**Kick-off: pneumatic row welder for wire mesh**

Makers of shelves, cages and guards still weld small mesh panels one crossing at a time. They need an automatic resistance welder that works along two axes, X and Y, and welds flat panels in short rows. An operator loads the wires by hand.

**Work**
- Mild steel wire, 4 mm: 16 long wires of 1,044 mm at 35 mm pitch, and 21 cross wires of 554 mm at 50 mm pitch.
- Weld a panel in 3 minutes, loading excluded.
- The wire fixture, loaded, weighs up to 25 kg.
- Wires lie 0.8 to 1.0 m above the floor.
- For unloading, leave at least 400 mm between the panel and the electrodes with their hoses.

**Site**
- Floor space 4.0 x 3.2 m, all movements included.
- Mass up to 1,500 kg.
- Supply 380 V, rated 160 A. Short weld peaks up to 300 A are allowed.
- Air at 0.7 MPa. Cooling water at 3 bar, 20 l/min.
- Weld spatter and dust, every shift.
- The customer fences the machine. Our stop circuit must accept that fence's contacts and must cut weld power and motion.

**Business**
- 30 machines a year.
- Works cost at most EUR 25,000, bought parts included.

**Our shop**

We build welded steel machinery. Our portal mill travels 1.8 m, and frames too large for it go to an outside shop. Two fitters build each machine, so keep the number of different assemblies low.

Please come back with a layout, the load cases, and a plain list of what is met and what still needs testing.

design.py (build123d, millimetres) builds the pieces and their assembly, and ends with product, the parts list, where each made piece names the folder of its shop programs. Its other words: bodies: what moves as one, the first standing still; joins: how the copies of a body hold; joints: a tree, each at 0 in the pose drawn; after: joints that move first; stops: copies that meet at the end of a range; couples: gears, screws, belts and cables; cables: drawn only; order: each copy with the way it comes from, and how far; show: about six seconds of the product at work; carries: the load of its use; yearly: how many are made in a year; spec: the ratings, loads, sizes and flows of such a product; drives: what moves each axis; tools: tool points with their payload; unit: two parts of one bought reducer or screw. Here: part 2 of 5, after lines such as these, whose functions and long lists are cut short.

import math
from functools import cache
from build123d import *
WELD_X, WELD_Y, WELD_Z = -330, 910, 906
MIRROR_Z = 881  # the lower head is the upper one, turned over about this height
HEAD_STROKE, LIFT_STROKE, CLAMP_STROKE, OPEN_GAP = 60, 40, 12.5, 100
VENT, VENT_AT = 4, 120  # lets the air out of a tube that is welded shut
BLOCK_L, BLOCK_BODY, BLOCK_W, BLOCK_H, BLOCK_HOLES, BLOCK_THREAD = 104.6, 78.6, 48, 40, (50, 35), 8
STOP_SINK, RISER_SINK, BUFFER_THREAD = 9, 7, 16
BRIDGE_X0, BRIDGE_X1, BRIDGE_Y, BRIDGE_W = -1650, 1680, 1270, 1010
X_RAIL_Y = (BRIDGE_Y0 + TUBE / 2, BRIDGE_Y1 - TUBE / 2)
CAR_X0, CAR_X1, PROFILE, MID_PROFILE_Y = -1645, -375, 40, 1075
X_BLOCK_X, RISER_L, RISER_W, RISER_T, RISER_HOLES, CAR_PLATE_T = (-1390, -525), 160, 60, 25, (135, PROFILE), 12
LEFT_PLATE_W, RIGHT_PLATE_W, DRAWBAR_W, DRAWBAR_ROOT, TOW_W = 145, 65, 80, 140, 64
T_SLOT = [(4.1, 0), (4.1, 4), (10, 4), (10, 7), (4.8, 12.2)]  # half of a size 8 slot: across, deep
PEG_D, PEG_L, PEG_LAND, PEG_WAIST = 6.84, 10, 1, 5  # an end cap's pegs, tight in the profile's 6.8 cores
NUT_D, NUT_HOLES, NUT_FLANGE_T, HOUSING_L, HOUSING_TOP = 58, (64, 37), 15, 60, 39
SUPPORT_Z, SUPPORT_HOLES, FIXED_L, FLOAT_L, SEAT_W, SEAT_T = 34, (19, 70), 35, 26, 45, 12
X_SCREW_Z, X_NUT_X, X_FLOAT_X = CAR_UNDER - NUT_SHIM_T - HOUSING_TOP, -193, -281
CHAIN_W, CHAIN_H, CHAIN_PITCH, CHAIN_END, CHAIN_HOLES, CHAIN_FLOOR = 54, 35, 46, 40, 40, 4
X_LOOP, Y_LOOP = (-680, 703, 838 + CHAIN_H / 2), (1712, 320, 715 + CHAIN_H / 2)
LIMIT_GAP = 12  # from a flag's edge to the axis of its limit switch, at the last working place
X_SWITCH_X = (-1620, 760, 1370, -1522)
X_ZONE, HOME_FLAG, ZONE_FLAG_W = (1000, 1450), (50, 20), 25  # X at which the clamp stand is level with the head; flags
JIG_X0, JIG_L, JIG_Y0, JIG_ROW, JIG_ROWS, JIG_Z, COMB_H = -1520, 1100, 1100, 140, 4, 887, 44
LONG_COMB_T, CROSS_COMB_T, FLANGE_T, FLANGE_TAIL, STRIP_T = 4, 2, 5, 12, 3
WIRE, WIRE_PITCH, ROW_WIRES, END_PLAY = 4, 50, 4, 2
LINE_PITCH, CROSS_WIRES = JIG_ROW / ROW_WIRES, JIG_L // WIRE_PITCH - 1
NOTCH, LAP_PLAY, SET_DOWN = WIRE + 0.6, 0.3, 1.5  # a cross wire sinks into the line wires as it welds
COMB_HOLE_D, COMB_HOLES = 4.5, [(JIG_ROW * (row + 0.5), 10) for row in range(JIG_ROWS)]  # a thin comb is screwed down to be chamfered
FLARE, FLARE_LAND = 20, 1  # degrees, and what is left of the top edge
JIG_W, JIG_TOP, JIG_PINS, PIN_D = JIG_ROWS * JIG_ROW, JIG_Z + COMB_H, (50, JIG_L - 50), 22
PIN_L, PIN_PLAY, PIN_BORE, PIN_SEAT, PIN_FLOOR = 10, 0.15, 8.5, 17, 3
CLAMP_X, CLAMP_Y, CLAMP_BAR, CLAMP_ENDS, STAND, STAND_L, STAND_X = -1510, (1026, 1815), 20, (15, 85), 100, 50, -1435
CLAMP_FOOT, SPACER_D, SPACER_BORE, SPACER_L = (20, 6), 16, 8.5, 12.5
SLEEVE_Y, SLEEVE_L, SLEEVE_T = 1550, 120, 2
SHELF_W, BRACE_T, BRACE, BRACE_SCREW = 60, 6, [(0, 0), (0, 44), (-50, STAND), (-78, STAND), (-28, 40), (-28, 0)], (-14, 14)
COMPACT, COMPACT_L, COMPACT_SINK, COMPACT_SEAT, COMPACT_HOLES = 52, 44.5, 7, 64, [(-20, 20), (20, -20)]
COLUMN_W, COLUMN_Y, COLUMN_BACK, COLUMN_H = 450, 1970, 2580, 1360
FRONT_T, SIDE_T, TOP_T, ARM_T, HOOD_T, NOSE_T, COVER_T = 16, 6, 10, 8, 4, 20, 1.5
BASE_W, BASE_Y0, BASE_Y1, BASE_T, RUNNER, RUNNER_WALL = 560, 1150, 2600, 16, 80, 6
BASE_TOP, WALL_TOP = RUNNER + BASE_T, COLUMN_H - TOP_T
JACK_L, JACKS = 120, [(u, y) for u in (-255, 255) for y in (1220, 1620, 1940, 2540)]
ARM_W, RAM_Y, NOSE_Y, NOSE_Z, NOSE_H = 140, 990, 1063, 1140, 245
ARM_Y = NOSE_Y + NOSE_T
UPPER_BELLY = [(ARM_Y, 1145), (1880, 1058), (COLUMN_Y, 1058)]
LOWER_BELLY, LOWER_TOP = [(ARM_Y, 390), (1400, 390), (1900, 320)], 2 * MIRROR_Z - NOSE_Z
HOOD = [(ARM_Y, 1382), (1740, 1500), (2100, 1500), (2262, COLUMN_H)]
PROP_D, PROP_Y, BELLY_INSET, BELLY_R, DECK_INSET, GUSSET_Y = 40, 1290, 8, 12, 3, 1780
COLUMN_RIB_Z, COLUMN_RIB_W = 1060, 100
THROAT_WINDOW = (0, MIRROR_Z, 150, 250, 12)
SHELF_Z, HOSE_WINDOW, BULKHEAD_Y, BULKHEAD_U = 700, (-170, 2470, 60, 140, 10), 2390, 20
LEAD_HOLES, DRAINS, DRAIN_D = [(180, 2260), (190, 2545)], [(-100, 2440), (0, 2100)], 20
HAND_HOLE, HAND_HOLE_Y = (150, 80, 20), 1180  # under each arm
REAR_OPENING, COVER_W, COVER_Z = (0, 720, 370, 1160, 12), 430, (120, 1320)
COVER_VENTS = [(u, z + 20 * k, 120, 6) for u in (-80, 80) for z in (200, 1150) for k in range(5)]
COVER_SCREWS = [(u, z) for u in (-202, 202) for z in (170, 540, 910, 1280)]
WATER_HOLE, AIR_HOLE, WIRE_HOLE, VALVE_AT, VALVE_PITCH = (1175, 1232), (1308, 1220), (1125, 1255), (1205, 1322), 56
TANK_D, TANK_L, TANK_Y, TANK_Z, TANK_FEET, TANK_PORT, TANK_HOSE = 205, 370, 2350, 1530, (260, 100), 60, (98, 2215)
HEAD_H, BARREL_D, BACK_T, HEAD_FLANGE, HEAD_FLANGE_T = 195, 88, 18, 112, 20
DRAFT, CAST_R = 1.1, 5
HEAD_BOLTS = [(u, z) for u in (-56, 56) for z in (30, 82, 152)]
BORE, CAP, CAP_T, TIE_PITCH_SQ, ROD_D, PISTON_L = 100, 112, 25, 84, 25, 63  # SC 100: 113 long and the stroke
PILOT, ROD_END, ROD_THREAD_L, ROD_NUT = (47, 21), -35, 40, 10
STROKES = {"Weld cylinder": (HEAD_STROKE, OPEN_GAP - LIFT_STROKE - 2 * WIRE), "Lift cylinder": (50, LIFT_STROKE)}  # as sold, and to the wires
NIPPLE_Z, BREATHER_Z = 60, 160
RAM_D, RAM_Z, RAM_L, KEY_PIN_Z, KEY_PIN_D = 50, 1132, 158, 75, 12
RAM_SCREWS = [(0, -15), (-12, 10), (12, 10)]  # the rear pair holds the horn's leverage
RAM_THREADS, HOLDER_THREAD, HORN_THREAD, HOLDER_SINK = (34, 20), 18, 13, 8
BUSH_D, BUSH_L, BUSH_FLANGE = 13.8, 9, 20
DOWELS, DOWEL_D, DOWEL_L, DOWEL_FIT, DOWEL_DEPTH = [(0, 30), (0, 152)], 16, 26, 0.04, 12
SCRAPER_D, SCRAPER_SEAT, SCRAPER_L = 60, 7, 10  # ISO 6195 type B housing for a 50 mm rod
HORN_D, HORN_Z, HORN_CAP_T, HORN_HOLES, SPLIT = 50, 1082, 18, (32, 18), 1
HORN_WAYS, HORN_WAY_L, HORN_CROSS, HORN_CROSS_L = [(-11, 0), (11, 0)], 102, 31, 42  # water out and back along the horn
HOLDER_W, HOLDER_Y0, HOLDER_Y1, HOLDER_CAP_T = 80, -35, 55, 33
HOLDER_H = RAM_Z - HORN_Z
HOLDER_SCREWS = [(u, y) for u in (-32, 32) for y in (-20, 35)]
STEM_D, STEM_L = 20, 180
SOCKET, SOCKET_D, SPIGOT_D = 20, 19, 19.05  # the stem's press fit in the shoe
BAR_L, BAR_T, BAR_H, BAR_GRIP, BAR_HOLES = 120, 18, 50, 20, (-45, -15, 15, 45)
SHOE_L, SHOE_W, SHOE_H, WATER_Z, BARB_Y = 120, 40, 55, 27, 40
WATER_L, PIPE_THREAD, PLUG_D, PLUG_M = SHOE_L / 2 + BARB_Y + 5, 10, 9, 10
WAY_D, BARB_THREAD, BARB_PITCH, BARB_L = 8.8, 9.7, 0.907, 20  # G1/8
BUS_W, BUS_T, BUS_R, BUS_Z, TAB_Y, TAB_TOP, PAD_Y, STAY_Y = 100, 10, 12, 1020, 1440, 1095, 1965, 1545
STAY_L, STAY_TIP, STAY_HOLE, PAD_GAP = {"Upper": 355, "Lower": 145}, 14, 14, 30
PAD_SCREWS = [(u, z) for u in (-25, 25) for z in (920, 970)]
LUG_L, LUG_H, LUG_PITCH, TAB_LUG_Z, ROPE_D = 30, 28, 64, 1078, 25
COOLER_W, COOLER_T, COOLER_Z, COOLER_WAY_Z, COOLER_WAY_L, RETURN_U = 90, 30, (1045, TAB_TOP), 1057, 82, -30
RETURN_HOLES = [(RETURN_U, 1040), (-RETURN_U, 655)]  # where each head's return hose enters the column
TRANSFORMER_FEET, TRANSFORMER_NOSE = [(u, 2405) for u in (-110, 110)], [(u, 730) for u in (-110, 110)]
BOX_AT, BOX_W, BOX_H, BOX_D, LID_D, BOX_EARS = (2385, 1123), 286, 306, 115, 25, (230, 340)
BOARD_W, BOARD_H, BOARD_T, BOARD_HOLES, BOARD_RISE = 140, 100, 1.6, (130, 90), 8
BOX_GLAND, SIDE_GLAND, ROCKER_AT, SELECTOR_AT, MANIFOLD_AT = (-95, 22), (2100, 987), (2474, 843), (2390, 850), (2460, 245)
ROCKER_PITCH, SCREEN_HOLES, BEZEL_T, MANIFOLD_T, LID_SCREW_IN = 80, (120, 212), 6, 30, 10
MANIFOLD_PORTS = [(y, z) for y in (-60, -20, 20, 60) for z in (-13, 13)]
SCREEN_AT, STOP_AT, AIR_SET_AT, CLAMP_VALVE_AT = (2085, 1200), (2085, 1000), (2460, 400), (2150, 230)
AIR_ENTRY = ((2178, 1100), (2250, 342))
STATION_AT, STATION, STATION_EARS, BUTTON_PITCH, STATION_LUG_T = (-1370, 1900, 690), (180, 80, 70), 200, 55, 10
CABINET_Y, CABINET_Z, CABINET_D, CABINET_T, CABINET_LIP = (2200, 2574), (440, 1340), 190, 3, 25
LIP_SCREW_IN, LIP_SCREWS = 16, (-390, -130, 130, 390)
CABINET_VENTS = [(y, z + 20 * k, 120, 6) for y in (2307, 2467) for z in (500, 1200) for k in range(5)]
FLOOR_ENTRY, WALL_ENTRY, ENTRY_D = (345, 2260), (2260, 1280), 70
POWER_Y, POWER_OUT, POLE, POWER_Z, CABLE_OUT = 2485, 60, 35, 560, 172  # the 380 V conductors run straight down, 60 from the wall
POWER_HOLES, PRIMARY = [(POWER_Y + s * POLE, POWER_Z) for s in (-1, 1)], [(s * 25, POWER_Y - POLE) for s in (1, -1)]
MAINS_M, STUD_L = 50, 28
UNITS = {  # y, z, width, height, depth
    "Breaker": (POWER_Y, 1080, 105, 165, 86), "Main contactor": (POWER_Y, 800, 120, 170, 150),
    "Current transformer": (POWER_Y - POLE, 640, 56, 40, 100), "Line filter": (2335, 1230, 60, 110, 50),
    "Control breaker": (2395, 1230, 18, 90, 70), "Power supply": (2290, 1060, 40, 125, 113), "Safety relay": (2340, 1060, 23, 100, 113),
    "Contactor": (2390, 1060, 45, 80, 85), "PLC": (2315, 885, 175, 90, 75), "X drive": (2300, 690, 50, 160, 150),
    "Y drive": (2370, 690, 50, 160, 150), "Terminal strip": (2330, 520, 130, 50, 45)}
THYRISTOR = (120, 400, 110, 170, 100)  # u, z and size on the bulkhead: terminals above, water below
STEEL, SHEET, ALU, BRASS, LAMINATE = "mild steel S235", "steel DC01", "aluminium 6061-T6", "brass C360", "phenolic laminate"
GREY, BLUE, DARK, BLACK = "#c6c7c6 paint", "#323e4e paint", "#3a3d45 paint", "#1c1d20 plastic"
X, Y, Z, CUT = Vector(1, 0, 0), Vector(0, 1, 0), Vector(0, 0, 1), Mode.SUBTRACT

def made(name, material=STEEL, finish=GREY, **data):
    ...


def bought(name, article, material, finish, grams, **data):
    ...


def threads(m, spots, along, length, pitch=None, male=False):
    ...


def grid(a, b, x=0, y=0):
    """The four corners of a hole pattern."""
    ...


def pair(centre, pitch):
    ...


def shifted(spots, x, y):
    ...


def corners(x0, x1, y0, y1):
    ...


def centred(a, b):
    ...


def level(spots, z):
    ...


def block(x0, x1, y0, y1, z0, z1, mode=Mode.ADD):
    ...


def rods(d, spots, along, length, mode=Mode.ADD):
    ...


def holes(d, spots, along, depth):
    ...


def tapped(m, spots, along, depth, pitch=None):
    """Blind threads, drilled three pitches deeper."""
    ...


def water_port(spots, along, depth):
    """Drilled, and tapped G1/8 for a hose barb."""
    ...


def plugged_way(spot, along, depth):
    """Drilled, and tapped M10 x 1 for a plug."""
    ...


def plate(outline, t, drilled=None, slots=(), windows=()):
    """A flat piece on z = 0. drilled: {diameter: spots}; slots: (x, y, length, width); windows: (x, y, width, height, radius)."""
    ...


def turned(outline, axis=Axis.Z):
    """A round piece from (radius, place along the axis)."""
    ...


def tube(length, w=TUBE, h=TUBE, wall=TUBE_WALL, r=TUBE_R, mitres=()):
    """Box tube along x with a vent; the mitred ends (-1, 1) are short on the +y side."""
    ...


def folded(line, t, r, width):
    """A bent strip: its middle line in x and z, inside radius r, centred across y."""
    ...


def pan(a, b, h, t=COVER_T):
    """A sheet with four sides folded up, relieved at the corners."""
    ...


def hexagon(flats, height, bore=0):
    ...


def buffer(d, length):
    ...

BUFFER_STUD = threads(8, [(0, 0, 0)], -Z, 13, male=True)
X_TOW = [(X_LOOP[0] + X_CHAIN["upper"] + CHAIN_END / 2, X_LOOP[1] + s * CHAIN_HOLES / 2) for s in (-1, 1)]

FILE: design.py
# ---------------------------------------------------------------- carriage
def profile_section(cells):
    """Slot 8 profile, 40 high and 40 a cell wide."""
    h, centres = PROFILE / 2, [PROFILE * (k - (cells - 1) / 2) for k in range(cells)]
    mouths = [Location((c, s * h), 90 + 90 * s) for c in centres for s in (-1, 1)] + [Location((s * cells * h, 0), 90 * s) for s in (-1, 1)]
    with BuildSketch() as section:
        RectangleRounded(cells * PROFILE, PROFILE, 2)
        with Locations(*mouths):
            Polygon(*T_SLOT, *[(-a, b) for a, b in T_SLOT[::-1]], align=None, mode=CUT)
        with Locations(*[(c, 0) for c in centres]):
            Circle(3.4, mode=CUT)
        with Locations(*grid(cells * PROFILE - 10, PROFILE - 10)):
            Rectangle(5, 5, mode=CUT)
        if cells > 1:
            Polygon((7, -17), (7, -11), (12, -6), (12, 6), (7, 11), (7, 17), (-7, 17), (-7, 11), (-12, 6), (-12, -6), (-7, -11), (-7, -17),
                    align=None, mode=CUT)
    return section.sketch


def profile(cells, length):
    with BuildPart() as part:
        extrude(Plane.YZ * profile_section(cells), length / 2, both=True)
    return part.part


EXTRUDED = ("aluminium 6063-T6", "aluminium")
SIDE_X = CAR_X1 - PROFILE / 2
SIDE_SPANS = ((X_RAIL_Y[0] + PROFILE, MID_PROFILE_Y - PROFILE / 2), (MID_PROFILE_Y + PROFILE / 2, X_RAIL_Y[1] - PROFILE))
SLOT_Y = [y + s * PROFILE / 2 for y in X_RAIL_Y for s in (-1, 1)] + [MID_PROFILE_Y]
LEFT_SCREWS = [(CAR_X0 + 40, y) for y in SLOT_Y] + [(CAR_X0 + 130, MID_PROFILE_Y)]
RIGHT_SCREWS = [(CAR_X1 - 32, y) for y in SLOT_Y]
SIDE_SCREWS = [(SIDE_X, y) for a, b in SIDE_SPANS for y in (a + 60, b - 60)]
STAND_SCREWS = [(STAND_X + s * 22, CLAMP_Y[0]) for s in (-1, 1)]
DRAW_SCREWS = grid(*BLOCK_HOLES[::-1], X_NUT_X, BRIDGE_Y)


@made("Carriage beam", *EXTRUDED)
def make_carriage_beam():
    return profile(2, CAR_X1 - CAR_X0)


@made("Jig bearer", *EXTRUDED)
def make_jig_bearer():
    return profile(1, CAR_X1 - CAR_X0)


@made("Short side profile", *EXTRUDED)
def make_short_side_profile():
    return profile(1, SIDE_SPANS[0][1] - SIDE_SPANS[0][0])


@made("Long side profile", *EXTRUDED)
def make_long_side_profile():
    return profile(1, SIDE_SPANS[1][1] - SIDE_SPANS[1][0])


@bought("Profile cap", "end cap for profile 40 x 80", "PA6", BLACK, 12)
def make_profile_cap():
    """A round peg places it; a diamond peg keeps it from turning and takes up the scatter of the cores' distance"""
    half = [(PEG_LAND / 2, -PEG_D / 2), (PEG_WAIST / 2, 0), (PEG_LAND / 2, PEG_D / 2)]
    with BuildPart() as part:
        with BuildSketch():
            RectangleRounded(2 * PROFILE, PROFILE, 2)
        extrude(amount=4)
        rods(PEG_D, [(-PROFILE / 2, 0, 0)], -Z, PEG_L)
        with BuildSketch(Plane((PROFILE / 2, 0, 0))):
            Polygon(*half, *[(-x, -y) for x, y in half], align=None)
            Circle(PEG_D / 2, mode=Mode.INTERSECT)
        extrude(amount=-PEG_L)
    return part.part


@bought("Slot nut", "slot nut M8 for slot 8", "steel", "zinc steel", 14, threads=threads(8, [(0, 0, 0.3)], Z, 10.7))
def make_slot_nut():
    half = [(3.9, 0.3), (3.9, 4), (9.6, 4), (9.6, 6.8), (5.4, 11)]
    with BuildPart() as part:
        with BuildSketch(Plane.YZ):
            Polygon(*half, *[(-a, b) for a, b in half[::-1]], align=None)
        extrude(amount=10, both=True)
        holes(8, [(0, 0, 0)], Z, 11)
    return part.part


@made("Left carriage plate", ALU, "aluminium")
def make_left_carriage_plate():
    """With the flag for the home limit and seats for the clamp stand and the rear clamp cylinder; the rear seat is the origin switch's flag."""
    front, rear, right = X_RAIL_Y[0] - PROFILE, X_RAIL_Y[1] + PROFILE, CAR_X0 + LEFT_PLATE_W
    flag, (flag_w, flag_l) = X_SWITCH_X[0] + LIMIT_GAP, HOME_FLAG
    stand, near, far = STAND_X + STAND / 2, CLAMP_Y[0] - SHELF_W / 2, CLAMP_Y[0] + SHELF_W / 2
    seat, root, end = COMPACT_SEAT / 2, X_RAIL_Y[1] - PROFILE, CLAMP_Y[1] + COMPACT_SEAT / 2
    outline = [(CAR_X0, front), (flag, front), (flag, front - flag_l), (flag + flag_w, front - flag_l), (flag + flag_w, front), (right, front),
               (right, near), (stand, near), (stand, far), (right, far),
               (right, root), (CLAMP_X + seat, root), (CLAMP_X + seat, end), (CLAMP_X - seat, end), (CLAMP_X - seat, rear), (CAR_X0, rear)]
    drilled = {9: LEFT_SCREWS + STAND_SCREWS, 5: shifted(COMPACT_HOLES, -CLAMP_X, -CLAMP_Y[1]), 16: [(CLAMP_X, CLAMP_Y[0])]}
    return plate(shifted(outline, CAR_X0, BRIDGE_Y), CAR_PLATE_T, {d: shifted(spots, CAR_X0, BRIDGE_Y) for d, spots in drilled.items()})


@made("Right carriage plate", ALU, "aluminium")
def make_right_carriage_plate():
    """With the drawbar for the ball nut, the arm that tows the chain and the flag for the zone switch"""
    front, rear = X_LOOP[1] - TOW_W / 2 - BRIDGE_Y, BRIDGE_W / 2 + 35
    arm, bar = X_TOW[0][0] + CHAIN_END / 2 - CAR_X1, X_NUT_X + HOUSING_L / 2 - CAR_X1
    (lead, trail), root = [X_SWITCH_X[1] - x - CAR_X1 for x in X_ZONE], rear - ZONE_FLAG_W
    drawbar = [(0, DRAWBAR_ROOT / 2), (bar - HOUSING_L, DRAWBAR_W / 2), (bar, DRAWBAR_W / 2)]
    outline = [(-RIGHT_PLATE_W, front), (arm, front), (arm, front + TOW_W), (0, front + 1.5 * TOW_W),
               *[(x, -y) for x, y in drawbar], *drawbar[::-1],
               (0, root), (lead, root), (lead, rear), (trail, rear), (trail, root), (-RIGHT_PLATE_W, root)]
    return plate(outline, CAR_PLATE_T, {9: shifted(RIGHT_SCREWS + SIDE_SCREWS, CAR_X1, BRIDGE_Y), 6.6: shifted(DRAW_SCREWS, CAR_X1, BRIDGE_Y),
                                        6: shifted(X_TOW, CAR_X1, BRIDGE_Y)})


@made("Riser", ALU, "aluminium")
def make_riser():
    with BuildPart() as part:
        add(plate(centred(RISER_L, RISER_W), RISER_T, {6.6: grid(*BLOCK_HOLES), 9: grid(*RISER_HOLES)}))
        holes(11, level(grid(*BLOCK_HOLES), RISER_T), -Z, RISER_SINK)
    return part.part


# ---------------------------------------------------------------- jig: combs half-lapped into a grid, notched for the wires
COMB_X = [WIRE_PITCH * (k + 0.5) for k in range(JIG_L // WIRE_PITCH)]
COMB_Y = [JIG_ROW * k for k in range(JIG_ROWS + 1)]
WIRE_X = [JIG_L - WIRE_PITCH * (k + 1) for k in range(CROSS_WIRES)]
WIRE_Y = [JIG_ROW * (row + 0.5) + LINE_PITCH * (k - (ROW_WIRES - 1) / 2) for row in range(JIG_ROWS) for k in range(ROW_WIRES)]
FRONT_FLANGE_W, REAR_FLANGE_W = 42, 110


def comb(start, end, t, cuts, flared=False):
    """cuts: (places, width, from height, to height). A flare on the +z face leads the wires' ends in."""
    with BuildPart() as part:
        with BuildSketch():
            Polygon(*corners(start, end, 0, COMB_H), align=None)
            for places_along, width, low, high in cuts:
                with Locations(*[(s, (low + high) / 2) for s in places_along]):
                    Rectangle(width, high - low, mode=CUT)
        extrude(amount=t / 2, both=True)
        if flared:
            split(bisect_by=Plane((0, COMB_H, FLARE_LAND - t / 2), z_dir=-Z.rotate(Axis.X, -FLARE)))
    return part.part


LONG_LAPS = [(COMB_X[1:-1], CROSS_COMB_T + LAP_PLAY, COMB_H / 2, COMB_H), ([COMB_X[0], COMB_X[-1]], LONG_COMB_T + LAP_PLAY, COMB_H / 2, COMB_H)]
CROSS_LAPS, CROSS_ENDS = [(COMB_Y, LONG_COMB_T + LAP_PLAY, 0, COMB_H / 2)], (-LONG_COMB_T / 2, JIG_W + LONG_COMB_T / 2)


@made("Long comb", STEEL, DARK)
def make_long_comb():
    return comb(0, JIG_L, LONG_COMB_T, [*LONG_LAPS, (WIRE_X, NOTCH, WELD_Z - SET_DOWN - JIG_Z, COMB_H)])


@made("Side comb", STEEL, DARK)
def make_side_comb():
    """The cross wires butt against it"""
    return comb(0, JIG_L, LONG_COMB_T, LONG_LAPS, flared=True)


@made("Cross comb", STEEL, DARK)
def make_cross_comb():
    with BuildPart() as part:
        add(comb(*CROSS_ENDS, CROSS_COMB_T, [*CROSS_LAPS, (WIRE_Y, NOTCH, WELD_Z - WIRE - JIG_Z, COMB_H)]))
        holes(COMB_HOLE_D, level(COMB_HOLES, -CROSS_COMB_T / 2), Z, CROSS_COMB_T)
    return part.part


@made("End comb", STEEL, DARK)
def make_end_comb():
    """The line wires butt against it"""
    return comb(*CROSS_ENDS, LONG_COMB_T, CROSS_LAPS, flared=True)


@made("Front jig flange", STEEL, DARK)
def make_front_jig_flange():
    y = MID_PROFILE_Y - JIG_Y0 + LONG_COMB_T / 2
    return plate(corners(-FLANGE_TAIL, JIG_L, -FRONT_FLANGE_W, 0), FLANGE_T, {PIN_D: [(JIG_PINS[0], y)]}, [(JIG_PINS[1], y, PIN_D + 6, PIN_D + 0.2)])


@made("Rear jig flange", STEEL, DARK)
def make_rear_jig_flange():
    return plate(corners(-FLANGE_TAIL, JIG_L, 0, REAR_FLANGE_W), FLANGE_T)


@made("Insulating strip", LAMINATE, "#4a3a32 plastic")
def make_insulating_strip():
    return plate(corners(-FLANGE_TAIL, JIG_L, -18, 18), STRIP_T, {PIN_D + 1: [(x, 0) for x in JIG_PINS]})


@made("Jig pin", LAMINATE, "#4a3a32 plastic")
def make_jig_pin():
    """An insulating cup, screwed to the bearer"""
    r = (PIN_D - PIN_PLAY) / 2
    return turned([(PIN_BORE / 2, 0), (r, 0), (r, PIN_L - 1.5), (r - 1.5, PIN_L), (PIN_SEAT / 2, PIN_L), (PIN_SEAT / 2, PIN_FLOOR),
                   (PIN_BORE / 2, PIN_FLOOR)])


LINE_L, CROSS_L = (span - LONG_COMB_T - END_PLAY for span in (COMB_X[-1] - COMB_X[0], JIG_W))


@bought("Line wire", f"steel wire 4 x {LINE_L:g}, the work", STEEL, "blackened steel", 103, prop=True)
def make_line_wire():
    return turned(corners(0, WIRE / 2, -LINE_L / 2, LINE_L / 2))


@bought("Cross wire", f"steel wire 4 x {CROSS_L:g}, the work", STEEL, "blackened steel", 55, prop=True)
def make_cross_wire():
    return turned(corners(0, WIRE / 2, -CROSS_L / 2, CROSS_L / 2))


STAND_WALL, STAND_R, CLAMP_FEET = 6, 10, (MID_PROFILE_Y, X_RAIL_Y[1])


@made("Clamp stand")
def make_clamp_stand():
    with BuildPart() as part:
        with BuildSketch(Plane.YZ):
            RectangleRounded(STAND, STAND, STAND_R)
            RectangleRounded(STAND - 2 * STAND_WALL, STAND - 2 * STAND_WALL, STAND_R - STAND_WALL, mode=CUT)
        extrude(amount=STAND_L / 2, both=True)
        holes(9, [(0, x - STAND_X, -STAND / 2) for x, _ in STAND_SCREWS], Z, STAND_WALL)
    return part.part


@made("Clamp shelf")
def make_clamp_shelf():
    stand = STAND_X - CLAMP_X
    return plate(corners(stand - STAND / 2 + min(BRACE)[0], stand + 20, -SHELF_W / 2, SHELF_W / 2), BRACE_T,
                 {20: [(0, 0)], 5: [(x, -y) for x, y in COMPACT_HOLES]})


@made("Clamp brace")
def make_clamp_brace():
    return plate(BRACE, BRACE_T, {9: [BRACE_SCREW]})


@bought("Tube saddle", "screw-on cable tie saddle for M8, with tie", "PA6", "#d8d8d2 plastic", 3)
def make_tube_saddle():
    with BuildPart() as part:
        add(plate(corners(-8, 8, -8, 28), BRACE_T, {8.5: [(0, 0)]}))
        block(-8, 8, 16, 24, 0, 2.5, CUT)
    return part.part


CLAMP_CYLINDER = "compact air cylinder CQ2B 40 x 15 with twin push-in fittings"
COMPACT_PORTS = (8, 33.5)


@bought("Clamp cylinder", CLAMP_CYLINDER, "aluminium", "aluminium", 260)
def make_clamp_cylinder():
    with BuildPart() as part:
        with BuildSketch():
            RectangleRounded(COMPACT, COMPACT, 6)
            with Locations(*grid(16, COMPACT)):  # sensor grooves
                Rectangle(4, 6, mode=CUT)
        extrude(amount=COMPACT_L)
        holes(40, [(0, 0, 8)], Z, 27)
        holes(16, [(0, 0, 8)], Z, COMPACT_L)
        holes(5.5, level(COMPACT_HOLES, 0), Z, COMPACT_L)
        holes(9, level(COMPACT_HOLES, 0) + level(COMPACT_HOLES, COMPACT_L - COMPACT_SINK), Z, COMPACT_SINK)
    return part.part


@bought("Clamp fitting", CLAMP_CYLINDER, "PBT-GF30", "#24348c plastic", 8)
def make_clamp_fitting():
    with BuildPart() as part:
        rods(10, [(0, 0, 0)], -X, 12)
        rods(12, [(-12, -16, 0)], Y, 32)
    return part.part


@bought("Clamp piston", CLAMP_CYLINDER, "steel", "chrome", 90, threads=threads(8, [(0, 0, 0)], -Z, 13))
def make_clamp_piston():
    return turned([(0, -43.5), (19.96, -43.5), (19.96, -31.5), (7.96, -31.5), (7.96, 0), (4, 0), (4, -13), (0, -13)])


@bought("Clamp foot", "polyurethane pressure pad 20 x 6, stud M8", "TPU", "black rubber", 10, threads=BUFFER_STUD)
def make_clamp_foot():
    return buffer(*CLAMP_FOOT)


@made("Clamp beam")
def make_clamp_beam():
    """Low enough to pass under the open electrode."""
    along = lambda ys: [(y - CLAMP_Y[0], 0) for y in ys]
    return plate(corners(-CLAMP_ENDS[0], CLAMP_Y[1] - CLAMP_Y[0] + CLAMP_ENDS[1], -CLAMP_BAR / 2, CLAMP_BAR / 2), CLAMP_BAR,
                 {9: along(CLAMP_Y), 8: along(CLAMP_FEET)})


@bought("Beam sleeve", "rubber sleeve for 20 mm square bar, 120 long", "rubber EPDM", "black rubber", 25)
def make_beam_sleeve():
    with BuildPart() as part:
        Box(SLEEVE_L, CLAMP_BAR + 2 * SLEEVE_T, CLAMP_BAR + 2 * SLEEVE_T)
        fillet(part.edges().filter_by(Axis.X), SLEEVE_T)
        Box(SLEEVE_L, CLAMP_BAR - 0.4, CLAMP_BAR - 0.4, mode=CUT)
    return part.part


# ---------------------------------------------------------------- C-frame: plates are drawn in the frame's own u, y and height
HALF, INNER = COLUMN_W / 2, COLUMN_W / 2 - SIDE_T
BELLY_W, RUNNER_R = ARM_W - 2 * ARM_T, 10
SIDE_OUTLINE = corners(COLUMN_Y + FRONT_T, COLUMN_BACK - SIDE_T, BASE_TOP, WALL_TOP)
ARM_HOSE_Z, MANIFOLD_PITCH, AIR_SET_PITCH = 1225, 180, 60
DECK_OUTLINE = corners(DECK_INSET - ARM_W / 2, ARM_W / 2 - DECK_INSET, ARM_Y, COLUMN_Y)
PROP_L = LOWER_BELLY[0][1] + BELLY_INSET - ARM_T / 2 - BASE_TOP


def unit_screws(*units):
    return [(a, z + s * (height / 2 + 6)) for a, z, _, height, _ in units for s in (-1, 1)]


@made("Base runner")
def make_base_runner():
    return tube(BASE_Y1 - BASE_Y0, RUNNER, RUNNER, RUNNER_WALL, RUNNER_R)


@made("Base tie")
def make_base_tie():
    return tube(COLUMN_W - 2 * RUNNER, RUNNER, RUNNER, RUNNER_WALL, RUNNER_R)


@made("Base plate")
def make_base_plate():
    return plate(corners(-BASE_W / 2, BASE_W / 2, BASE_Y0, BASE_Y1), BASE_T, {16: JACKS, DRAIN_D: DRAINS})


@made("Column front")
def make_column_front():
    """The transformer's pads stand in the window; a hole leads hoses into each arm"""
    drilled = {80: [(0, ARM_HOSE_Z), (0, 2 * MIRROR_Z - ARM_HOSE_Z)], 18: RETURN_HOLES, 13.5: TRANSFORMER_NOSE}
    return plate(corners(-HALF, HALF, BASE_TOP, WALL_TOP), FRONT_T, drilled, windows=[THROAT_WINDOW])


@made("Column left side")
def make_column_left_side():
    """Carries timer box and switches, and low down the water manifold"""
    drilled = {6: grid(*BOX_EARS, *BOX_AT) + pair(MANIFOLD_AT, MANIFOLD_PITCH), 4: pair(ROCKER_AT, ROCKER_PITCH), 20: [SIDE_GLAND],
               22.5: [SELECTOR_AT]}
    return plate(SIDE_OUTLINE, SIDE_T, drilled, windows=[(*ROCKER_AT, 64, 30, 1), (*MANIFOLD_AT, 144, 44, 6)])


@made("Column right side")
def make_column_right_side():
    drilled = {6: pair(AIR_SET_AT, AIR_SET_PITCH), 5: pair(CLAMP_VALVE_AT, VALVE_PITCH), 22.5: [STOP_AT], ENTRY_D: [WALL_ENTRY],
               4: grid(*SCREEN_HOLES, *SCREEN_AT) + unit_screws(*UNITS.values()), 18: [*AIR_ENTRY, *POWER_HOLES]}
    return plate(SIDE_OUTLINE, SIDE_T, drilled, windows=[(*SCREEN_AT, 138, 192, 1)])


CABINET_PLAN, CABINET_MID, MAINS_AT = corners(HALF, HALF + CABINET_D, *CABINET_Y), sum(CABINET_Z) / 2, (HALF + POWER_OUT, POWER_Y)
DOOR_SCREWS = [(y, CABINET_MID + z) for y in (CABINET_Y[0] + LIP_SCREW_IN, CABINET_Y[1] - LIP_SCREW_IN) for z in LIP_SCREWS]


@made("Cabinet side", SHEET)
def make_cabinet_side():
    h, height = CABINET_T / 2, CABINET_Z[1] - CABINET_Z[0] - 2 * SIDE_T
    with BuildPart() as part:
        add(folded([(0, h), (CABINET_D - h, h), (CABINET_D - h, CABINET_LIP)], CABINET_T, CABINET_T, height))
        holes(4, [(CABINET_D, y, LIP_SCREW_IN) for y in LIP_SCREWS], -X, CABINET_T)
    return part.part


@made("Cabinet floor")
def make_cabinet_floor():
    return plate(CABINET_PLAN, SIDE_T, {ENTRY_D: [FLOOR_ENTRY]})


@made("Cabinet roof")
def make_cabinet_roof():
    return plate(CABINET_PLAN, SIDE_T, {MAINS_M + 0.5: [MAINS_AT]})


@made("Cabinet cover", SHEET)
def make_cabinet_cover():
    return plate(corners(*CABINET_Y, *CABINET_Z), COVER_T, {4.5: DOOR_SCREWS}, CABINET_VENTS)


@made("Column rear frame")
def make_column_rear_frame():
    return plate(corners(-HALF, HALF, BASE_TOP, WALL_TOP), SIDE_T, {6: COVER_SCREWS}, windows=[REAR_OPENING])


@made("Column top")
def make_column_top():
    return plate(corners(-HALF, HALF, COLUMN_Y, COLUMN_BACK), TOP_T,
                 {8: grid(*TANK_FEET, 0, TANK_Y), 18: [(s * TANK_HOSE[0], TANK_HOSE[1]) for s in (-1, 1)]})


@made("Transformer shelf")
def make_transformer_shelf():
    """Reaches the rear opening, for the transformer to slide in on; it roofs the thyristors and drains by the hoses' window"""
    return plate(corners(-INNER, INNER, COLUMN_Y + FRONT_T, COLUMN_BACK - SIDE_T), SEAT_T, {12: TRANSFORMER_FEET, 18: PRIMARY + LEAD_HOLES},
                 windows=[HOSE_WINDOW])


@made("Column rib")
def make_column_rib():
    """Backs the front plate where the upper arm's belly pulls on it"""
    return plate(corners(-INNER, INNER, 0, COLUMN_RIB_W), SEAT_T)


@made("Bulkhead")
def make_bulkhead():
    """Carries the thyristor unit; beside it the column is open from the rear cover to the lower arm"""
    return plate(corners(BULKHEAD_U, INNER, BASE_TOP, SHELF_Z - SEAT_T), HOOD_T, {4: unit_screws(THYRISTOR)})


@made("Rear cover", SHEET)
def make_rear_cover():
    return plate(corners(-COVER_W / 2, COVER_W / 2, *COVER_Z), COVER_T, {6.6: COVER_SCREWS}, COVER_VENTS)


def arm_side(outline, turned_over):
    spot = lambda p: (p[0], 2 * MIRROR_Z - p[1]) if turned_over else p
    return plate(outline, ARM_T, {18: [spot(WATER_HOLE), spot(AIR_HOLE), spot(WIRE_HOLE)], 5: pair(spot(VALVE_AT), VALVE_PITCH)})


def on_belly(line, y):
    """The middle plane of a belly's front length, at that y."""
    (y0, z0), (y1, z1), _ = line
    slope = Vector(y1 - y0 - 1, 0, z1 - z0).normalized()
    return Plane((y, 0, z1 + BELLY_INSET + (y - y1) * slope.Z / slope.X), x_dir=slope, z_dir=slope.cross(Y))


def belly(line):
    """A hand reaches the arm's grommets through its hole."""
    (y0, z0), knee, (y1, z1) = [(y, z + BELLY_INSET) for y, z in line]
    with BuildPart() as part:
        add(folded([(y0 + 1, z0), knee, (y1, z1)], ARM_T, BELLY_R, BELLY_W))
        with BuildSketch(on_belly(line, HAND_HOLE_Y)):
            RectangleRounded(*HAND_HOLE)
        extrude(amount=ARM_T, both=True, mode=CUT)
    return part.part


@made("Upper arm side")
def make_upper_arm_side():
    return arm_side([*UPPER_BELLY, (COLUMN_Y, WALL_TOP), (ARM_Y, WALL_TOP)], False)


@made("Upper arm belly")
def make_upper_arm_belly():
    with BuildPart() as part:
        add(belly(UPPER_BELLY))
        with Locations(on_belly(UPPER_BELLY, STAY_Y)):
            Cylinder(STAY_HOLE / 2, 3 * ARM_T, mode=CUT)
    return part.part


@made("Arm top")
def make_arm_top():
    return plate(DECK_OUTLINE, TOP_T, {10: [(0, STAY_Y)]})


@made("Hood side")
def make_hood_side():
    return plate([(ARM_Y, COLUMN_H), *HOOD[::-1]], HOOD_T)


@made("Hood roof")
def make_hood_roof():
    nose, front, rear, foot = HOOD
    return folded([(nose[0] + 1, nose[1] - 2), (front[0], front[1] - 2), (rear[0] - 1, rear[1] - 2), (foot[0] - 6, foot[1] + 2.5)],
                  HOOD_T, 6, BELLY_W)


@made("Lower arm side")
def make_lower_arm_side():
    """It runs down into a gusset on the base."""
    return arm_side([*LOWER_BELLY, (GUSSET_Y, BASE_TOP), (COLUMN_Y, BASE_TOP), (COLUMN_Y, LOWER_TOP - TOP_T), (ARM_Y, LOWER_TOP - TOP_T)], True)


@made("Lower arm belly")
def make_lower_arm_belly():
    return belly(LOWER_BELLY)


@made("Nose plate")
def make_nose_plate():
    """Both are faced and bored in one set-up after welding, which puts the rams in line and the bars parallel."""
    with BuildPart() as part:
        add(plate(corners(-ARM_W / 2, ARM_W / 2, 0, NOSE_H), NOSE_T, {10: HEAD_BOLTS}))
        holes(DOWEL_D, level(DOWELS, NOSE_T), -Z, DOWEL_DEPTH)
    return part.part


@made("Arm strut")
def make_arm_strut():
    with BuildPart() as part:
        add(turned(corners(PROP_D / 2 - RUNNER_WALL, PROP_D / 2, 0, PROP_L), Axis.X))
        holes(VENT, [(40, PROP_D / 2, 0)], -Y, PROP_D / 2)
    return part.part


# ---------------------------------------------------------------- heads: origin on the ram's axis
BACK = NOSE_Y - STRIP_T - RAM_Y
BOLT_SEATS = [(u, BACK - BACK_T + 1, z) for u, z in HEAD_BOLTS]  # spot faces
TIE_SEATS = level(grid(TIE_PITCH_SQ, TIE_PITCH_SQ), HEAD_H - HEAD_FLANGE_T + 1)


def housing_casting(stock):
    """Barrel, web, back plate and flange, parted on x = 0 with draft, with stock on the back and both ends."""
    web, front, under, over = 22, BACK - BACK_T - 2, HEAD_H - HEAD_FLANGE_T - 2, 20
    lean = ARM_W / 2 * math.tan(math.radians(DRAFT))
    with BuildPart() as part:
        with BuildSketch(Plane.XY.offset(-over)) as section:
            Circle(BARREL_D / 2)
            Polygon(*corners(-web, web, 0, BACK), align=None)
            Polygon((-ARM_W / 2, front + lean), (0, front), (ARM_W / 2, front + lean), (ARM_W / 2, BACK + over),
                    (-ARM_W / 2, BACK + over), align=None)
            fillet(section.vertices().filter_by_position(Axis.X, -web - 1, web + 1), CAST_R)
        extrude(amount=HEAD_H + 2 * over)
        with BuildSketch(Plane.YZ):
            Polygon(*corners(-HEAD_FLANGE / 2 - 1, BACK, under, HEAD_H + over / 2), align=None)
        extrude(amount=HEAD_FLANGE / 2, both=True, taper=DRAFT)
        with BuildSketch(Plane.YZ):
            Polygon(*corners(-100, BACK + stock + 1.5, -stock - 1.5, HEAD_H + stock + 1.5), align=None)
        extrude(amount=ARM_W, both=True, taper=DRAFT, mode=Mode.INTERSECT)
        neck = part.edges().filter_by_position(Axis.Z, under - 0.1, under + 2).filter_by_position(Axis.X, -HEAD_FLANGE / 2 + 1, HEAD_FLANGE / 2 - 1)
        fillet(neck.filter_by_position(Axis.Y, -BARREL_D / 2 - 1, BACK), CAST_R - 2)
    return part.part

@made("Head housing", "cast iron", BLUE)
def make_head_housing():
    with BuildPart() as part:
        add(housing_casting(0))
        block(-ARM_W, ARM_W, -100, BACK, 0, HEAD_H, Mode.INTERSECT)
        holes(RAM_D, [(0, 0, 0)], Z, HEAD_H)
        holes(SCRAPER_D, [(0, 0, 0)], Z, SCRAPER_SEAT)
        holes(DOWEL_D, [(u, BACK, z) for u, z in DOWELS], -Y, DOWEL_DEPTH)
        holes(14, BOLT_SEATS, Y, BACK_T)
        holes(22, BOLT_SEATS, -Y, 4)
        holes(11, TIE_SEATS, Z, HEAD_FLANGE_T)
        holes(17, TIE_SEATS, -Z, 8)
        holes(KEY_PIN_D, [(0, BACK, KEY_PIN_Z)], -Y, BACK)
        holes(6, [(0, 0, NIPPLE_Z)], X, BARREL_D)
        holes(VENT, [(0, 0, BREATHER_Z)], X, BARREL_D)
    return part.part


RAM_PLAY, KEYWAY_DEPTH, KEYWAY_W, KEYWAY_R = 0.04, 6, KEY_PIN_D + 0.06, 1
KEYWAY = (NOSE_Z + KEY_PIN_Z - RAM_Z - 3, NOSE_Z + KEY_PIN_Z - RAM_Z + HEAD_STROKE + 3)


def chamfered_bar(d, length, edge=1.0):
    return turned([(0, 0), (d / 2 - edge, 0), (d / 2, edge), (d / 2, length - edge), (d / 2 - edge, length), (0, length)])


@made("Ram", "steel C45", "steel")
def make_ram():
    with BuildPart() as part:
        add(chamfered_bar(RAM_D - RAM_PLAY, RAM_L))
        with BuildSketch(Plane((0, RAM_D / 2, sum(KEYWAY) / 2), x_dir=Z, z_dir=-Y)):
            SlotCenterToCenter(KEYWAY[1] - KEYWAY[0], KEYWAY_W)
        extrude(amount=KEYWAY_DEPTH, mode=CUT)
        fillet(part.faces().filter_by(Axis.Y)[0].edges(), KEYWAY_R)
        tapped(20, [(0, 0, RAM_L)], -Z, RAM_THREADS[0], 1.5)  # M20 x 1.5, the rod end of a 100 mm cylinder
        tapped(10, [(u, y, 0) for u, y in RAM_SCREWS], Z, RAM_THREADS[1])
    return part.part


@bought("Ram scraper", "rod scraper 50 x 60 x 7/10, polyurethane lip in a steel case", "TPU", "black rubber", 20)
def make_ram_scraper():
    r, case, tip = RAM_D / 2, SCRAPER_D / 2 + 0.04, SCRAPER_SEAT - SCRAPER_L
    return turned([(r - 0.3, tip), (r + 1.5, tip), (r + 3, 0), (case, 0), (case, SCRAPER_SEAT), (r + 1, SCRAPER_SEAT), (r + 1, 1), (r - 0.3, tip + 1)])


@made("Head dowel", LAMINATE, "#4a3a32 plastic")
def make_head_dowel():
    """Tight in the housing and sliding in the nose plate, two place each head and take the weld force in shear"""
    tight, free = (DOWEL_D + DOWEL_FIT) / 2, (DOWEL_D - DOWEL_FIT) / 2
    return turned([(0, 0), (tight - 1, 0), (tight, 1), (tight, DOWEL_DEPTH), (free, DOWEL_DEPTH + 1), (free, DOWEL_L - 1), (free - 1, DOWEL_L),
                   (0, DOWEL_L)])


@bought("Grease nipple", "grease nipple DIN 71412 A M6", "steel", "zinc steel", 3, threads=threads(6, [(0, 0, 0)], -Z, 6, male=True))
def make_grease_nipple():
    with BuildPart() as part:
        add(turned([(0, -6), (3, -6), (3, 3), (2.2, 5), (3.25, 7), (2, 10), (0, 10)]))
        add(hexagon(7, 3))
    return part.part


@made("Insulating plate", LAMINATE, "#4a3a32 plastic")
def make_insulating_plate():
    """With six bushes it keeps the whole head, at 7 V, off the arm"""
    return plate(corners(-ARM_W / 2, ARM_W / 2, 0, HEAD_H), STRIP_T, {11: HEAD_BOLTS, DOWEL_D + 0.5: DOWELS})


@made("Insulating bush", LAMINATE, "#4a3a32 plastic")
def make_insulating_bush():
    r = BUSH_D / 2
    return turned([(5.25, -BUSH_L), (r - 0.5, -BUSH_L), (r, 0.5 - BUSH_L), (r, 0), (BUSH_FLANGE / 2, 0), (BUSH_FLANGE / 2, STRIP_T), (5.25, STRIP_T)])


HOLDER_WEB, HOLDER_LUG_Z = 14, HOLDER_H - LUG_H / 2


@made("Holder", BRASS, "brass")
def make_holder():
    """Origin on the horn's axis."""
    with BuildPart() as part:
        block(-HOLDER_W / 2, HOLDER_W / 2, HOLDER_Y0, HOLDER_Y1, SPLIT, HOLDER_H)
        holes(HORN_D, [(0, HOLDER_Y0, 0)], Y, HOLDER_Y1 - HOLDER_Y0)
        holes(11, [(u, y, 0) for u, y in RAM_SCREWS], Z, HOLDER_H)
        holes(18, [(u, y, 0) for u, y in RAM_SCREWS], Z, HOLDER_H - HOLDER_WEB)
        tapped(8, level(HOLDER_SCREWS, SPLIT), Z, HOLDER_THREAD)
        tapped(8, [(s * LUG_PITCH / 2, HOLDER_Y1, HOLDER_LUG_Z) for s in (-1, 1)], -Y, HOLDER_THREAD)
    return part.part


@made("Holder cap", BRASS, "brass")
def make_holder_cap():
    with BuildPart() as part:
        block(-HOLDER_W / 2 - 1, HOLDER_W / 2 + 1, HOLDER_Y0, HOLDER_Y1, -HOLDER_CAP_T, -SPLIT)
        holes(HORN_D, [(0, HOLDER_Y0, 0)], Y, HOLDER_Y1 - HOLDER_Y0)
        holes(9, level(HOLDER_SCREWS, 0), -Z, HOLDER_CAP_T)
        holes(14, level(HOLDER_SCREWS, -HOLDER_CAP_T), Z, HOLDER_SINK)
    return part.part


HORN_L = RAM_Y + HOLDER_Y1 - WELD_Y - SPLIT - 2


@made("Horn", BRASS, "brass")
def make_horn():
    """Its water also cools the holder and the shunt's front end."""
    with BuildPart() as part:
        add(chamfered_bar(HORN_D, HORN_L))
        holes(STEM_D, [(0, -HORN_D, -SPLIT)], Y, 2 * HORN_D)
        tapped(6, level(grid(*HORN_HOLES), 0), Z, HORN_THREAD)
        water_port(level(HORN_WAYS, HORN_L), -Z, HORN_WAY_L)
        plugged_way((-HORN_D / 2, 0, HORN_CROSS), X, HORN_CROSS_L)
    return part.part


@made("Horn cap", BRASS, "brass")
def make_horn_cap():
    with BuildPart() as part:
        add(chamfered_bar(HORN_D, HORN_CAP_T))
        holes(STEM_D, [(0, -HORN_D, -SPLIT)], Y, 2 * HORN_D)
        holes(6.6, level(grid(*HORN_HOLES), 0), Z, HORN_CAP_T)
    return part.part


@made("Stem", "copper", "copper")
def make_stem():
    r, spigot = STEM_D / 2, SPIGOT_D / 2
    return turned([(0, 0), (spigot - 1, 0), (spigot, 1), (spigot, SOCKET + 1), (r, SOCKET + 3), (r, STEM_L - 1), (r - 1, STEM_L), (0, STEM_L)])


@made("Electrode shoe", BRASS, "brass")
def make_electrode_shoe():
    """Water runs from barb to barb through a plugged bore above the bar"""
    with BuildPart() as part:
        block(-SHOE_W / 2, SHOE_W / 2, -SHOE_L / 2, SHOE_L / 2, 0, SHOE_H)
        block(-BAR_T / 2, SHOE_W, -SHOE_L, SHOE_L, 0, BAR_GRIP, CUT)
        holes(8, [(-SHOE_W / 2, y, BAR_GRIP / 2) for y in BAR_HOLES], X, SHOE_W)
        holes(SOCKET_D, [(0, 0, SHOE_H)], -Z, SOCKET)
        plugged_way((0, SHOE_L / 2, WATER_Z), -Y, WATER_L)
        water_port([(-SHOE_W / 2, s * BARB_Y, WATER_Z) for s in (-1, 1)], X, SHOE_W / 2)
    return part.part


@made("Bar electrode", "copper", "copper")
def make_bar_electrode():
    with BuildPart() as part:
        block(-BAR_T / 2, BAR_T / 2, -BAR_L / 2, BAR_L / 2, 0, BAR_H)
        holes(9, [(BAR_T / 2, y, BAR_H - BAR_GRIP / 2) for y in BAR_HOLES], -X, BAR_T)
    return part.part


@bought("Hose barb", "hose barb G1/8 for 9.5 mm water hose, with clip", "brass", "brass", 14,
        threads=threads(BARB_THREAD, [(0, 0, 0)], -Z, 8, BARB_PITCH, male=True))
def make_hose_barb():
    with BuildPart() as part:
        add(turned(corners(3, BARB_THREAD / 2, -8, BARB_L)))
        add(hexagon(14, 5, 6))
    return part.part


@bought("Water plug", "socket pipe plug DIN 906 M10 x 1", "brass", "brass", 4, threads=threads(10, [(0, 0, 0)], -Z, 8, 1, male=True))
def make_water_plug():
    with BuildPart() as part:
        rods(10, [(0, 0, 0)], -Z, 8)
        with Locations((0, 0, -4)):
            add(hexagon(5, 4), mode=CUT)
    return part.part


WELD_CYLINDER = "air cylinder SC 100 x 60, 1 MPa, cushioned, magnetic piston, with flow controls"
LIFT_CYLINDER = "air cylinder SCJ 100 x 50 with stroke nut, 1 MPa, magnetic piston, with flow controls"
TIE_RODS = grid(TIE_PITCH_SQ, TIE_PITCH_SQ)


def bore_end(cylinder):
    return CAP_T + PISTON_L + STROKES[cylinder][0]


def reed_heights(cylinder):
    """At the piston's magnet, with the head open and on the wires."""
    return [bore_end(cylinder) - PISTON_L / 2 - travel for travel in (0, STROKES[cylinder][1])]


def cylinder_cap(z, port, rod_hole, mounting):
    with BuildPart() as part:
        with BuildSketch(Plane.XY.offset(z)):
            RectangleRounded(CAP, CAP, 10)
        extrude(amount=CAP_T)
        rods(18, [Vector(0, 0, z + CAP_T / 2) + port * (CAP / 2)], port, 18)
        if mounting:
            rods(PILOT[0], [(0, 0, 0)], -Z, PILOT[1])
            holes(10, level(TIE_RODS, 0), Z, 18)
        if rod_hole:
            holes(ROD_D + 0.08, [(0, 0, z - PILOT[1])], Z, CAP_T + PILOT[1])
    return part.part


def cylinder_barrel(cylinder):
    return turned(corners(BORE / 2, BORE / 2 + 3.5, CAP_T, bore_end(cylinder)))


def tie_rod(cylinder):
    return turned(corners(0, 5, CAP_T, bore_end(cylinder)))


def piston(top, tail):
    r, tip, face = ROD_D / 2, ROD_END - ROD_THREAD_L, top - PISTON_L
    return turned([(0, tip), (10, tip), (10, ROD_END), (r, ROD_END), (r, face), (BORE / 2 - 0.04, face), (BORE / 2 - 0.04, top), *tail])


CAP_THREADS, ROD_THREAD = threads(10, level(TIE_RODS, 0), Z, 18), threads(20, [(0, 0, ROD_END)], -Z, ROD_THREAD_L, 1.5, male=True)


@bought("Weld cylinder front", WELD_CYLINDER, "aluminium", BLUE, 750, threads=CAP_THREADS)
def make_weld_cylinder_front():
    return cylinder_cap(0, X, True, True)


@bought("Weld cylinder barrel", WELD_CYLINDER, "aluminium", "aluminium", 340)
def make_weld_cylinder_barrel():
    return cylinder_barrel("Weld cylinder")


@bought("Weld cylinder rear", WELD_CYLINDER, "aluminium", BLUE, 750)
def make_weld_cylinder_rear():
    return cylinder_cap(bore_end("Weld cylinder"), Y, False, False)


@bought("Weld cylinder tie rod", WELD_CYLINDER, "steel", "zinc steel", 90)
def make_weld_cylinder_tie_rod():
    return tie_rod("Weld cylinder")


@bought("Weld cylinder piston", WELD_CYLINDER, "steel", "chrome", 1300, threads=ROD_THREAD)
def make_weld_cylinder_piston():
    top = bore_end("Weld cylinder")
    return piston(top, [(0, top)])


@bought("Lift cylinder front", LIFT_CYLINDER, "aluminium", BLUE, 750, threads=CAP_THREADS)
def make_lift_cylinder_front():
    return cylinder_cap(0, X, True, True)


@bought("Lift cylinder barrel", LIFT_CYLINDER, "aluminium", "aluminium", 340)
def make_lift_cylinder_barrel():
    return cylinder_barrel("Lift cylinder")


@bought("Lift cylinder rear", LIFT_CYLINDER, "aluminium", BLUE, 750)
def make_lift_cylinder_rear():
    return cylinder_cap(bore_end("Lift cylinder"), Y, True, False)


@bought("Lift cylinder tie rod", LIFT_CYLINDER, "steel", "zinc steel", 90)
def make_lift_cylinder_tie_rod():
    return tie_rod("Lift cylinder")


@bought("Lift cylinder piston", LIFT_CYLINDER, "steel", "blackened steel", 2200, threads=ROD_THREAD)
def make_lift_cylinder_piston():
    """Its tail rod carries the stroke nut, set to end the lift just under the wires."""
    top = bore_end("Lift cylinder")
    r, nut = ROD_D / 2, top + CAP_T + LIFT_STROKE
    return piston(top, [(r, top), (r, nut), (20, nut), (20, nut + 30), (30, nut + 34), (30, nut + 50), (0, nut + 50)])


@bought("Reed switch", "cylinder reed switch 24 V with tie rod clip", "PA6", BLACK, 15)
def make_reed_switch():
    with BuildPart() as part:
        block(0, 16, -8, 8, -12, 12)
        holes(10, [(0, 0, -12)], Z, 24)
    return part.part


# ---------------------------------------------------------------- secondary circuit
@made("Bus bar", "copper", "copper")
def make_bus_bar():
    """Drawn with x along the arm and z from the floor."""
    h = BUS_T / 2
    with BuildPart() as part:
        add(folded([(TAB_Y + h, TAB_TOP), (TAB_Y + h, BUS_Z + h), (PAD_Y - h, BUS_Z + h), (PAD_Y - h, MIRROR_Z + PAD_GAP / 2)], BUS_T, BUS_R, BUS_W))
        holes(13.5, [(PAD_Y, u, z) for u, z in PAD_SCREWS], -X, BUS_T)
        holes(9, [(TAB_Y, s * LUG_PITCH / 2, TAB_LUG_Z) for s in (-1, 1)], X, BUS_T)
        holes(STAY_HOLE, [(STAY_Y, 0, BUS_Z)], Z, BUS_T)
    return part.part


COOLER_IN, COOLER_OUT = (COOLER_W / 2, COOLER_T / 2, COOLER_WAY_Z), (RETURN_U, COOLER_T, COOLER_WAY_Z)
TAB_SCREWS = pair((0, TAB_LUG_Z), LUG_PITCH)


@made("Bus cooler", BRASS, "brass")
def make_bus_cooler():
    """Bolted behind the bus bar's tab, it cools the bar and the shunt's rear end."""
    with BuildPart() as part:
        block(-COOLER_W / 2, COOLER_W / 2, 0, COOLER_T, *COOLER_Z)
        holes(9, [(u, 0, z) for u, z in TAB_SCREWS], Y, COOLER_T)
        water_port([COOLER_IN], -X, COOLER_WAY_L)
        water_port([COOLER_OUT], -Y, COOLER_T / 2 + 2)
    return part.part


ROPE_U = (-12.8, 12.8)


@bought("Shunt terminal", "pressed terminal of a flexible copper shunt, 2 x 400 mm2", "copper", "copper", 520)
def make_shunt_terminal():
    with BuildPart() as part:
        add(plate(centred(HOLDER_W, LUG_H), LUG_L, {9: pair((0, 0), LUG_PITCH)}))
        holes(ROPE_D, [(u, 0, LUG_L) for u in ROPE_U], -Z, 4)
    return part.part


PADS = PAD_SCREWS + [(u, 2 * MIRROR_Z - z) for u, z in PAD_SCREWS]
TRANSFORMER_BACK, TRANSFORMER_TOP, TERMINAL_BOX, COOLING = 2380, 1020, (760, 880), [(-75, 760), (-75, 800)]


@bought("Transformer", "resistance welding transformer 100 kVA, 380 V to 7 V, potted, water-cooled, with thermostat, lower pad bonded to its case",
        "steel", "#5a4a42 paint", 190000,
        threads=threads(12, [(u, PAD_Y, z) for u, z in PADS] + [(u, COLUMN_Y + FRONT_T, z) for u, z in TRANSFORMER_NOSE], Y, 24))
def make_transformer():
    """Slides in from a lift table; two screws from outside draw its skid up to the column's front, which places the pads"""
    nose = COLUMN_Y + FRONT_T
    with BuildPart() as part:
        block(-140, 140, 2000, TRANSFORMER_BACK, SHELF_Z, TRANSFORMER_TOP)
        fillet(part.edges().filter_by(Axis.Y).group_by(Axis.Z)[-1], 20)
        block(-140, 140, nose, TRANSFORMER_BACK + 45, SHELF_Z, SHELF_Z + 15)
        block(-140, 140, nose, 2000, SHELF_Z, SHELF_Z + 50)
        for s in (-1, 1):
            block(-BUS_W / 2, BUS_W / 2, PAD_Y, 2000, MIRROR_Z + s * PAD_GAP / 2, MIRROR_Z + s * 115)
        block(-50, 50, TRANSFORMER_BACK, TRANSFORMER_BACK + 100, *TERMINAL_BOX)  # covers the 380 V terminals
        rods(12, [(u, TRANSFORMER_BACK, z) for u, z in COOLING], Y, 25)
        rods(60, [(-8, 2190, TRANSFORMER_TOP + 22)], X, 16)  # lifting eye
        holes(32, [(-8, 2190, TRANSFORMER_TOP + 22)], X, 16)
        holes(12, [(u, PAD_Y, z) for u, z in PADS] + [(u, nose, z) for u, z in TRANSFORMER_NOSE], Y, 24)
        holes(13.5, level(TRANSFORMER_FEET, SHELF_Z), Z, 15)
    return part.part


# ---------------------------------------------------------------- air and water
TANK_BOSS = (0, TANK_D / 2 + 12, TANK_Z - COLUMN_H)


@bought("Air receiver", "air receiver 10 l, 1 MPa, with push-in fittings and drain cock", "steel", GREY, 7500,
        threads=threads(13.2, [TANK_BOSS], -Y, 12, 1.337))
def make_air_receiver():
    rise = TANK_Z - COLUMN_H
    with BuildPart() as part:
        rods(TANK_D, [(-TANK_L / 2, 0, rise)], X, TANK_L)
        fillet(part.edges().filter_by(GeomType.CIRCLE), 62)
        for x, y in grid(*TANK_FEET):
            inward = math.copysign(1, -x)
            block(x + inward * 22, x + inward * 26, y - 18, y + 18, 0, rise - 70)
            block(x - inward * 14, x + inward * 26, y - 18, y + 18, 0, 4)
        rods(24, [(s * TANK_PORT, -TANK_D / 2 + 5, rise) for s in (-1, 1)], -Y, 25)
        rods(24, [TANK_BOSS], -Y, 17)
        rods(14, [(0, 0, rise - TANK_D / 2 + 2)], -Z, 20)  # drain cock
        holes(13.2, [TANK_BOSS], -Y, 12)  # G1/4
        holes(9, level(grid(*TANK_FEET), 0), Z, 4)
    return part.part


@bought("Safety valve", "safety relief valve G1/4, 0.9 MPa", "brass", "brass", 45, threads=threads(13.2, [(0, 0, 0)], -Z, 10, 1.337, male=True))
def make_safety_valve():
    with BuildPart() as part:
        add(turned([(0, -10), (6.6, -10), (6.6, 0), (8, 0), (8, 32), (2, 32), (2, 42), (0, 42)]))
        add(hexagon(17, 8))
    return part.part


@bought("Hose grommet", "push-in grommet for an 18 mm hole", "rubber EPDM", "black rubber", 2)
def make_hose_grommet():
    return turned([(7, -10), (8.5, -10), (9.3, -9), (9.3, 0), (11, 0), (11, 2), (7, 2)])


VALVE = "solenoid valve 5/2 G1/2, 24 V 4.8 W, spring return, with fittings and silencers"
CLAMP_VALVE = "solenoid valve 5/3 G1/2, closed centre, two coils 24 V 4.8 W, with fittings and throttling silencers"
VALVE_T, VALVE_H, VALVE_PORT = 35, 60, 18


def valve_body():
    """Two working ports above and the supply below; it mounts on either face."""
    with BuildPart() as part:
        Box(110, VALVE_H, VALVE_T)
        chamfer(part.edges().filter_by(Axis.X), 2)
        rods(18, [(s * VALVE_PORT, VALVE_H / 2, 0) for s in (-1, 1)], Y, 14)
        rods(18, [(0, -VALVE_H / 2, 0)], -Y, 10)
        holes(5.5, level(pair((0, 0), VALVE_PITCH), -VALVE_T / 2), Z, VALVE_T)
    return part.part


def valve_coil():
    with BuildPart() as part:
        block(-68, -55, -28, 28, -16, 16)
        block(-108, -68, -22, 22, -15, 15)
        rods(20, [(-108, 0, 0)], -X, 10)
    return part.part


@bought("Valve", VALVE, "aluminium", "aluminium", 330)
def make_valve():
    return valve_body()


@bought("Valve coil", VALVE, "PA6", "#232834 plastic", 110)
def make_valve_coil():
    return valve_coil()


@bought("Clamp valve", CLAMP_VALVE, "aluminium", "aluminium", 360)
def make_clamp_valve():
    """Without current it shuts all ports"""
    return valve_body()


@bought("Clamp valve coil", CLAMP_VALVE, "PA6", "#232834 plastic", 110)
def make_clamp_valve_coil():
    return valve_coil()


@bought("Air set", "air set G1/2: lockout, filter, regulator 0.5 MPa with gauge and pressure switch, lubricator, line pressure branch", "aluminium",
        "aluminium", 1500)
def make_air_set():
    with BuildPart() as part:
        add(plate(corners(-45, 45, -70, 12), 3, {6.6: pair((0, 0), AIR_SET_PITCH)}))
        block(-95, 95, -70, -25, 3, 63)
        rods(46, [(x, -70, 33) for x in (-62, 0, 62)], -Y, 85)
        rods(42, [(0, -47, 63)], Z, 20)
    return part.part


@bought("Water manifold", "water manifold, 4 branches in and out, with flow switch and shutoffs", "brass", "#4c463e paint", 2200)
def make_water_manifold():
    with BuildPart() as part:
        add(plate(centred(200, 56), MANIFOLD_T, {6.6: pair((0, 0), MANIFOLD_PITCH)}))
        rods(10, level(MANIFOLD_PORTS, 0), -Z, 16)
        rods(18, [(-100, z, 15) for z in (-13, 13)], -X, 25)
    return part.part


# ---------------------------------------------------------------- controls
LID_SCREWS = [(s, y) for s in (-1, 1) for y in (-80, 80)]
LID_W, LID_H, EAR_T = BOX_W + 2 * COVER_T + 0.2, BOX_H + 2 * COVER_T + 1, 3
STATION_GLAND = (STATION[0] / 2 + 20, -23, 25)


@made("Timer box", SHEET, "#a9aaa8 paint")
def make_timer_box():
    with BuildPart() as part:
        add(pan(BOX_W, BOX_H, BOX_D))
        holes(4.2, level(grid(*BOARD_HOLES), 0), Z, COVER_T)
        holes(20.5, [(BOX_W / 2, *BOX_GLAND)], -X, COVER_T)
        for s, y in LID_SCREWS:
            holes(4.2, [(s * BOX_W / 2, y, BOX_D - LID_SCREW_IN)], X * -s, COVER_T)
    return part.part


@made("Timer lid", SHEET, "#a9aaa8 paint")
def make_timer_lid():
    with BuildPart() as part:
        add(pan(LID_W, LID_H, LID_D))
        for s, y in LID_SCREWS:
            holes(3.4, [(s * LID_W / 2, y, LID_SCREW_IN + 2 * COVER_T)], X * -s, COVER_T)
    return part.part


@made("Box strap", STEEL, "#a9aaa8 paint")
def make_box_strap():
    return plate(centred(BOX_EARS[1] + 22, 22), EAR_T, {6.6: pair((0, 0), BOX_EARS[1])})


@made("Timer board", "FR4", "green plastic")
def make_timer_board():
    return plate(centred(BOARD_W, BOARD_H), BOARD_T, {3.2: grid(*BOARD_HOLES)})
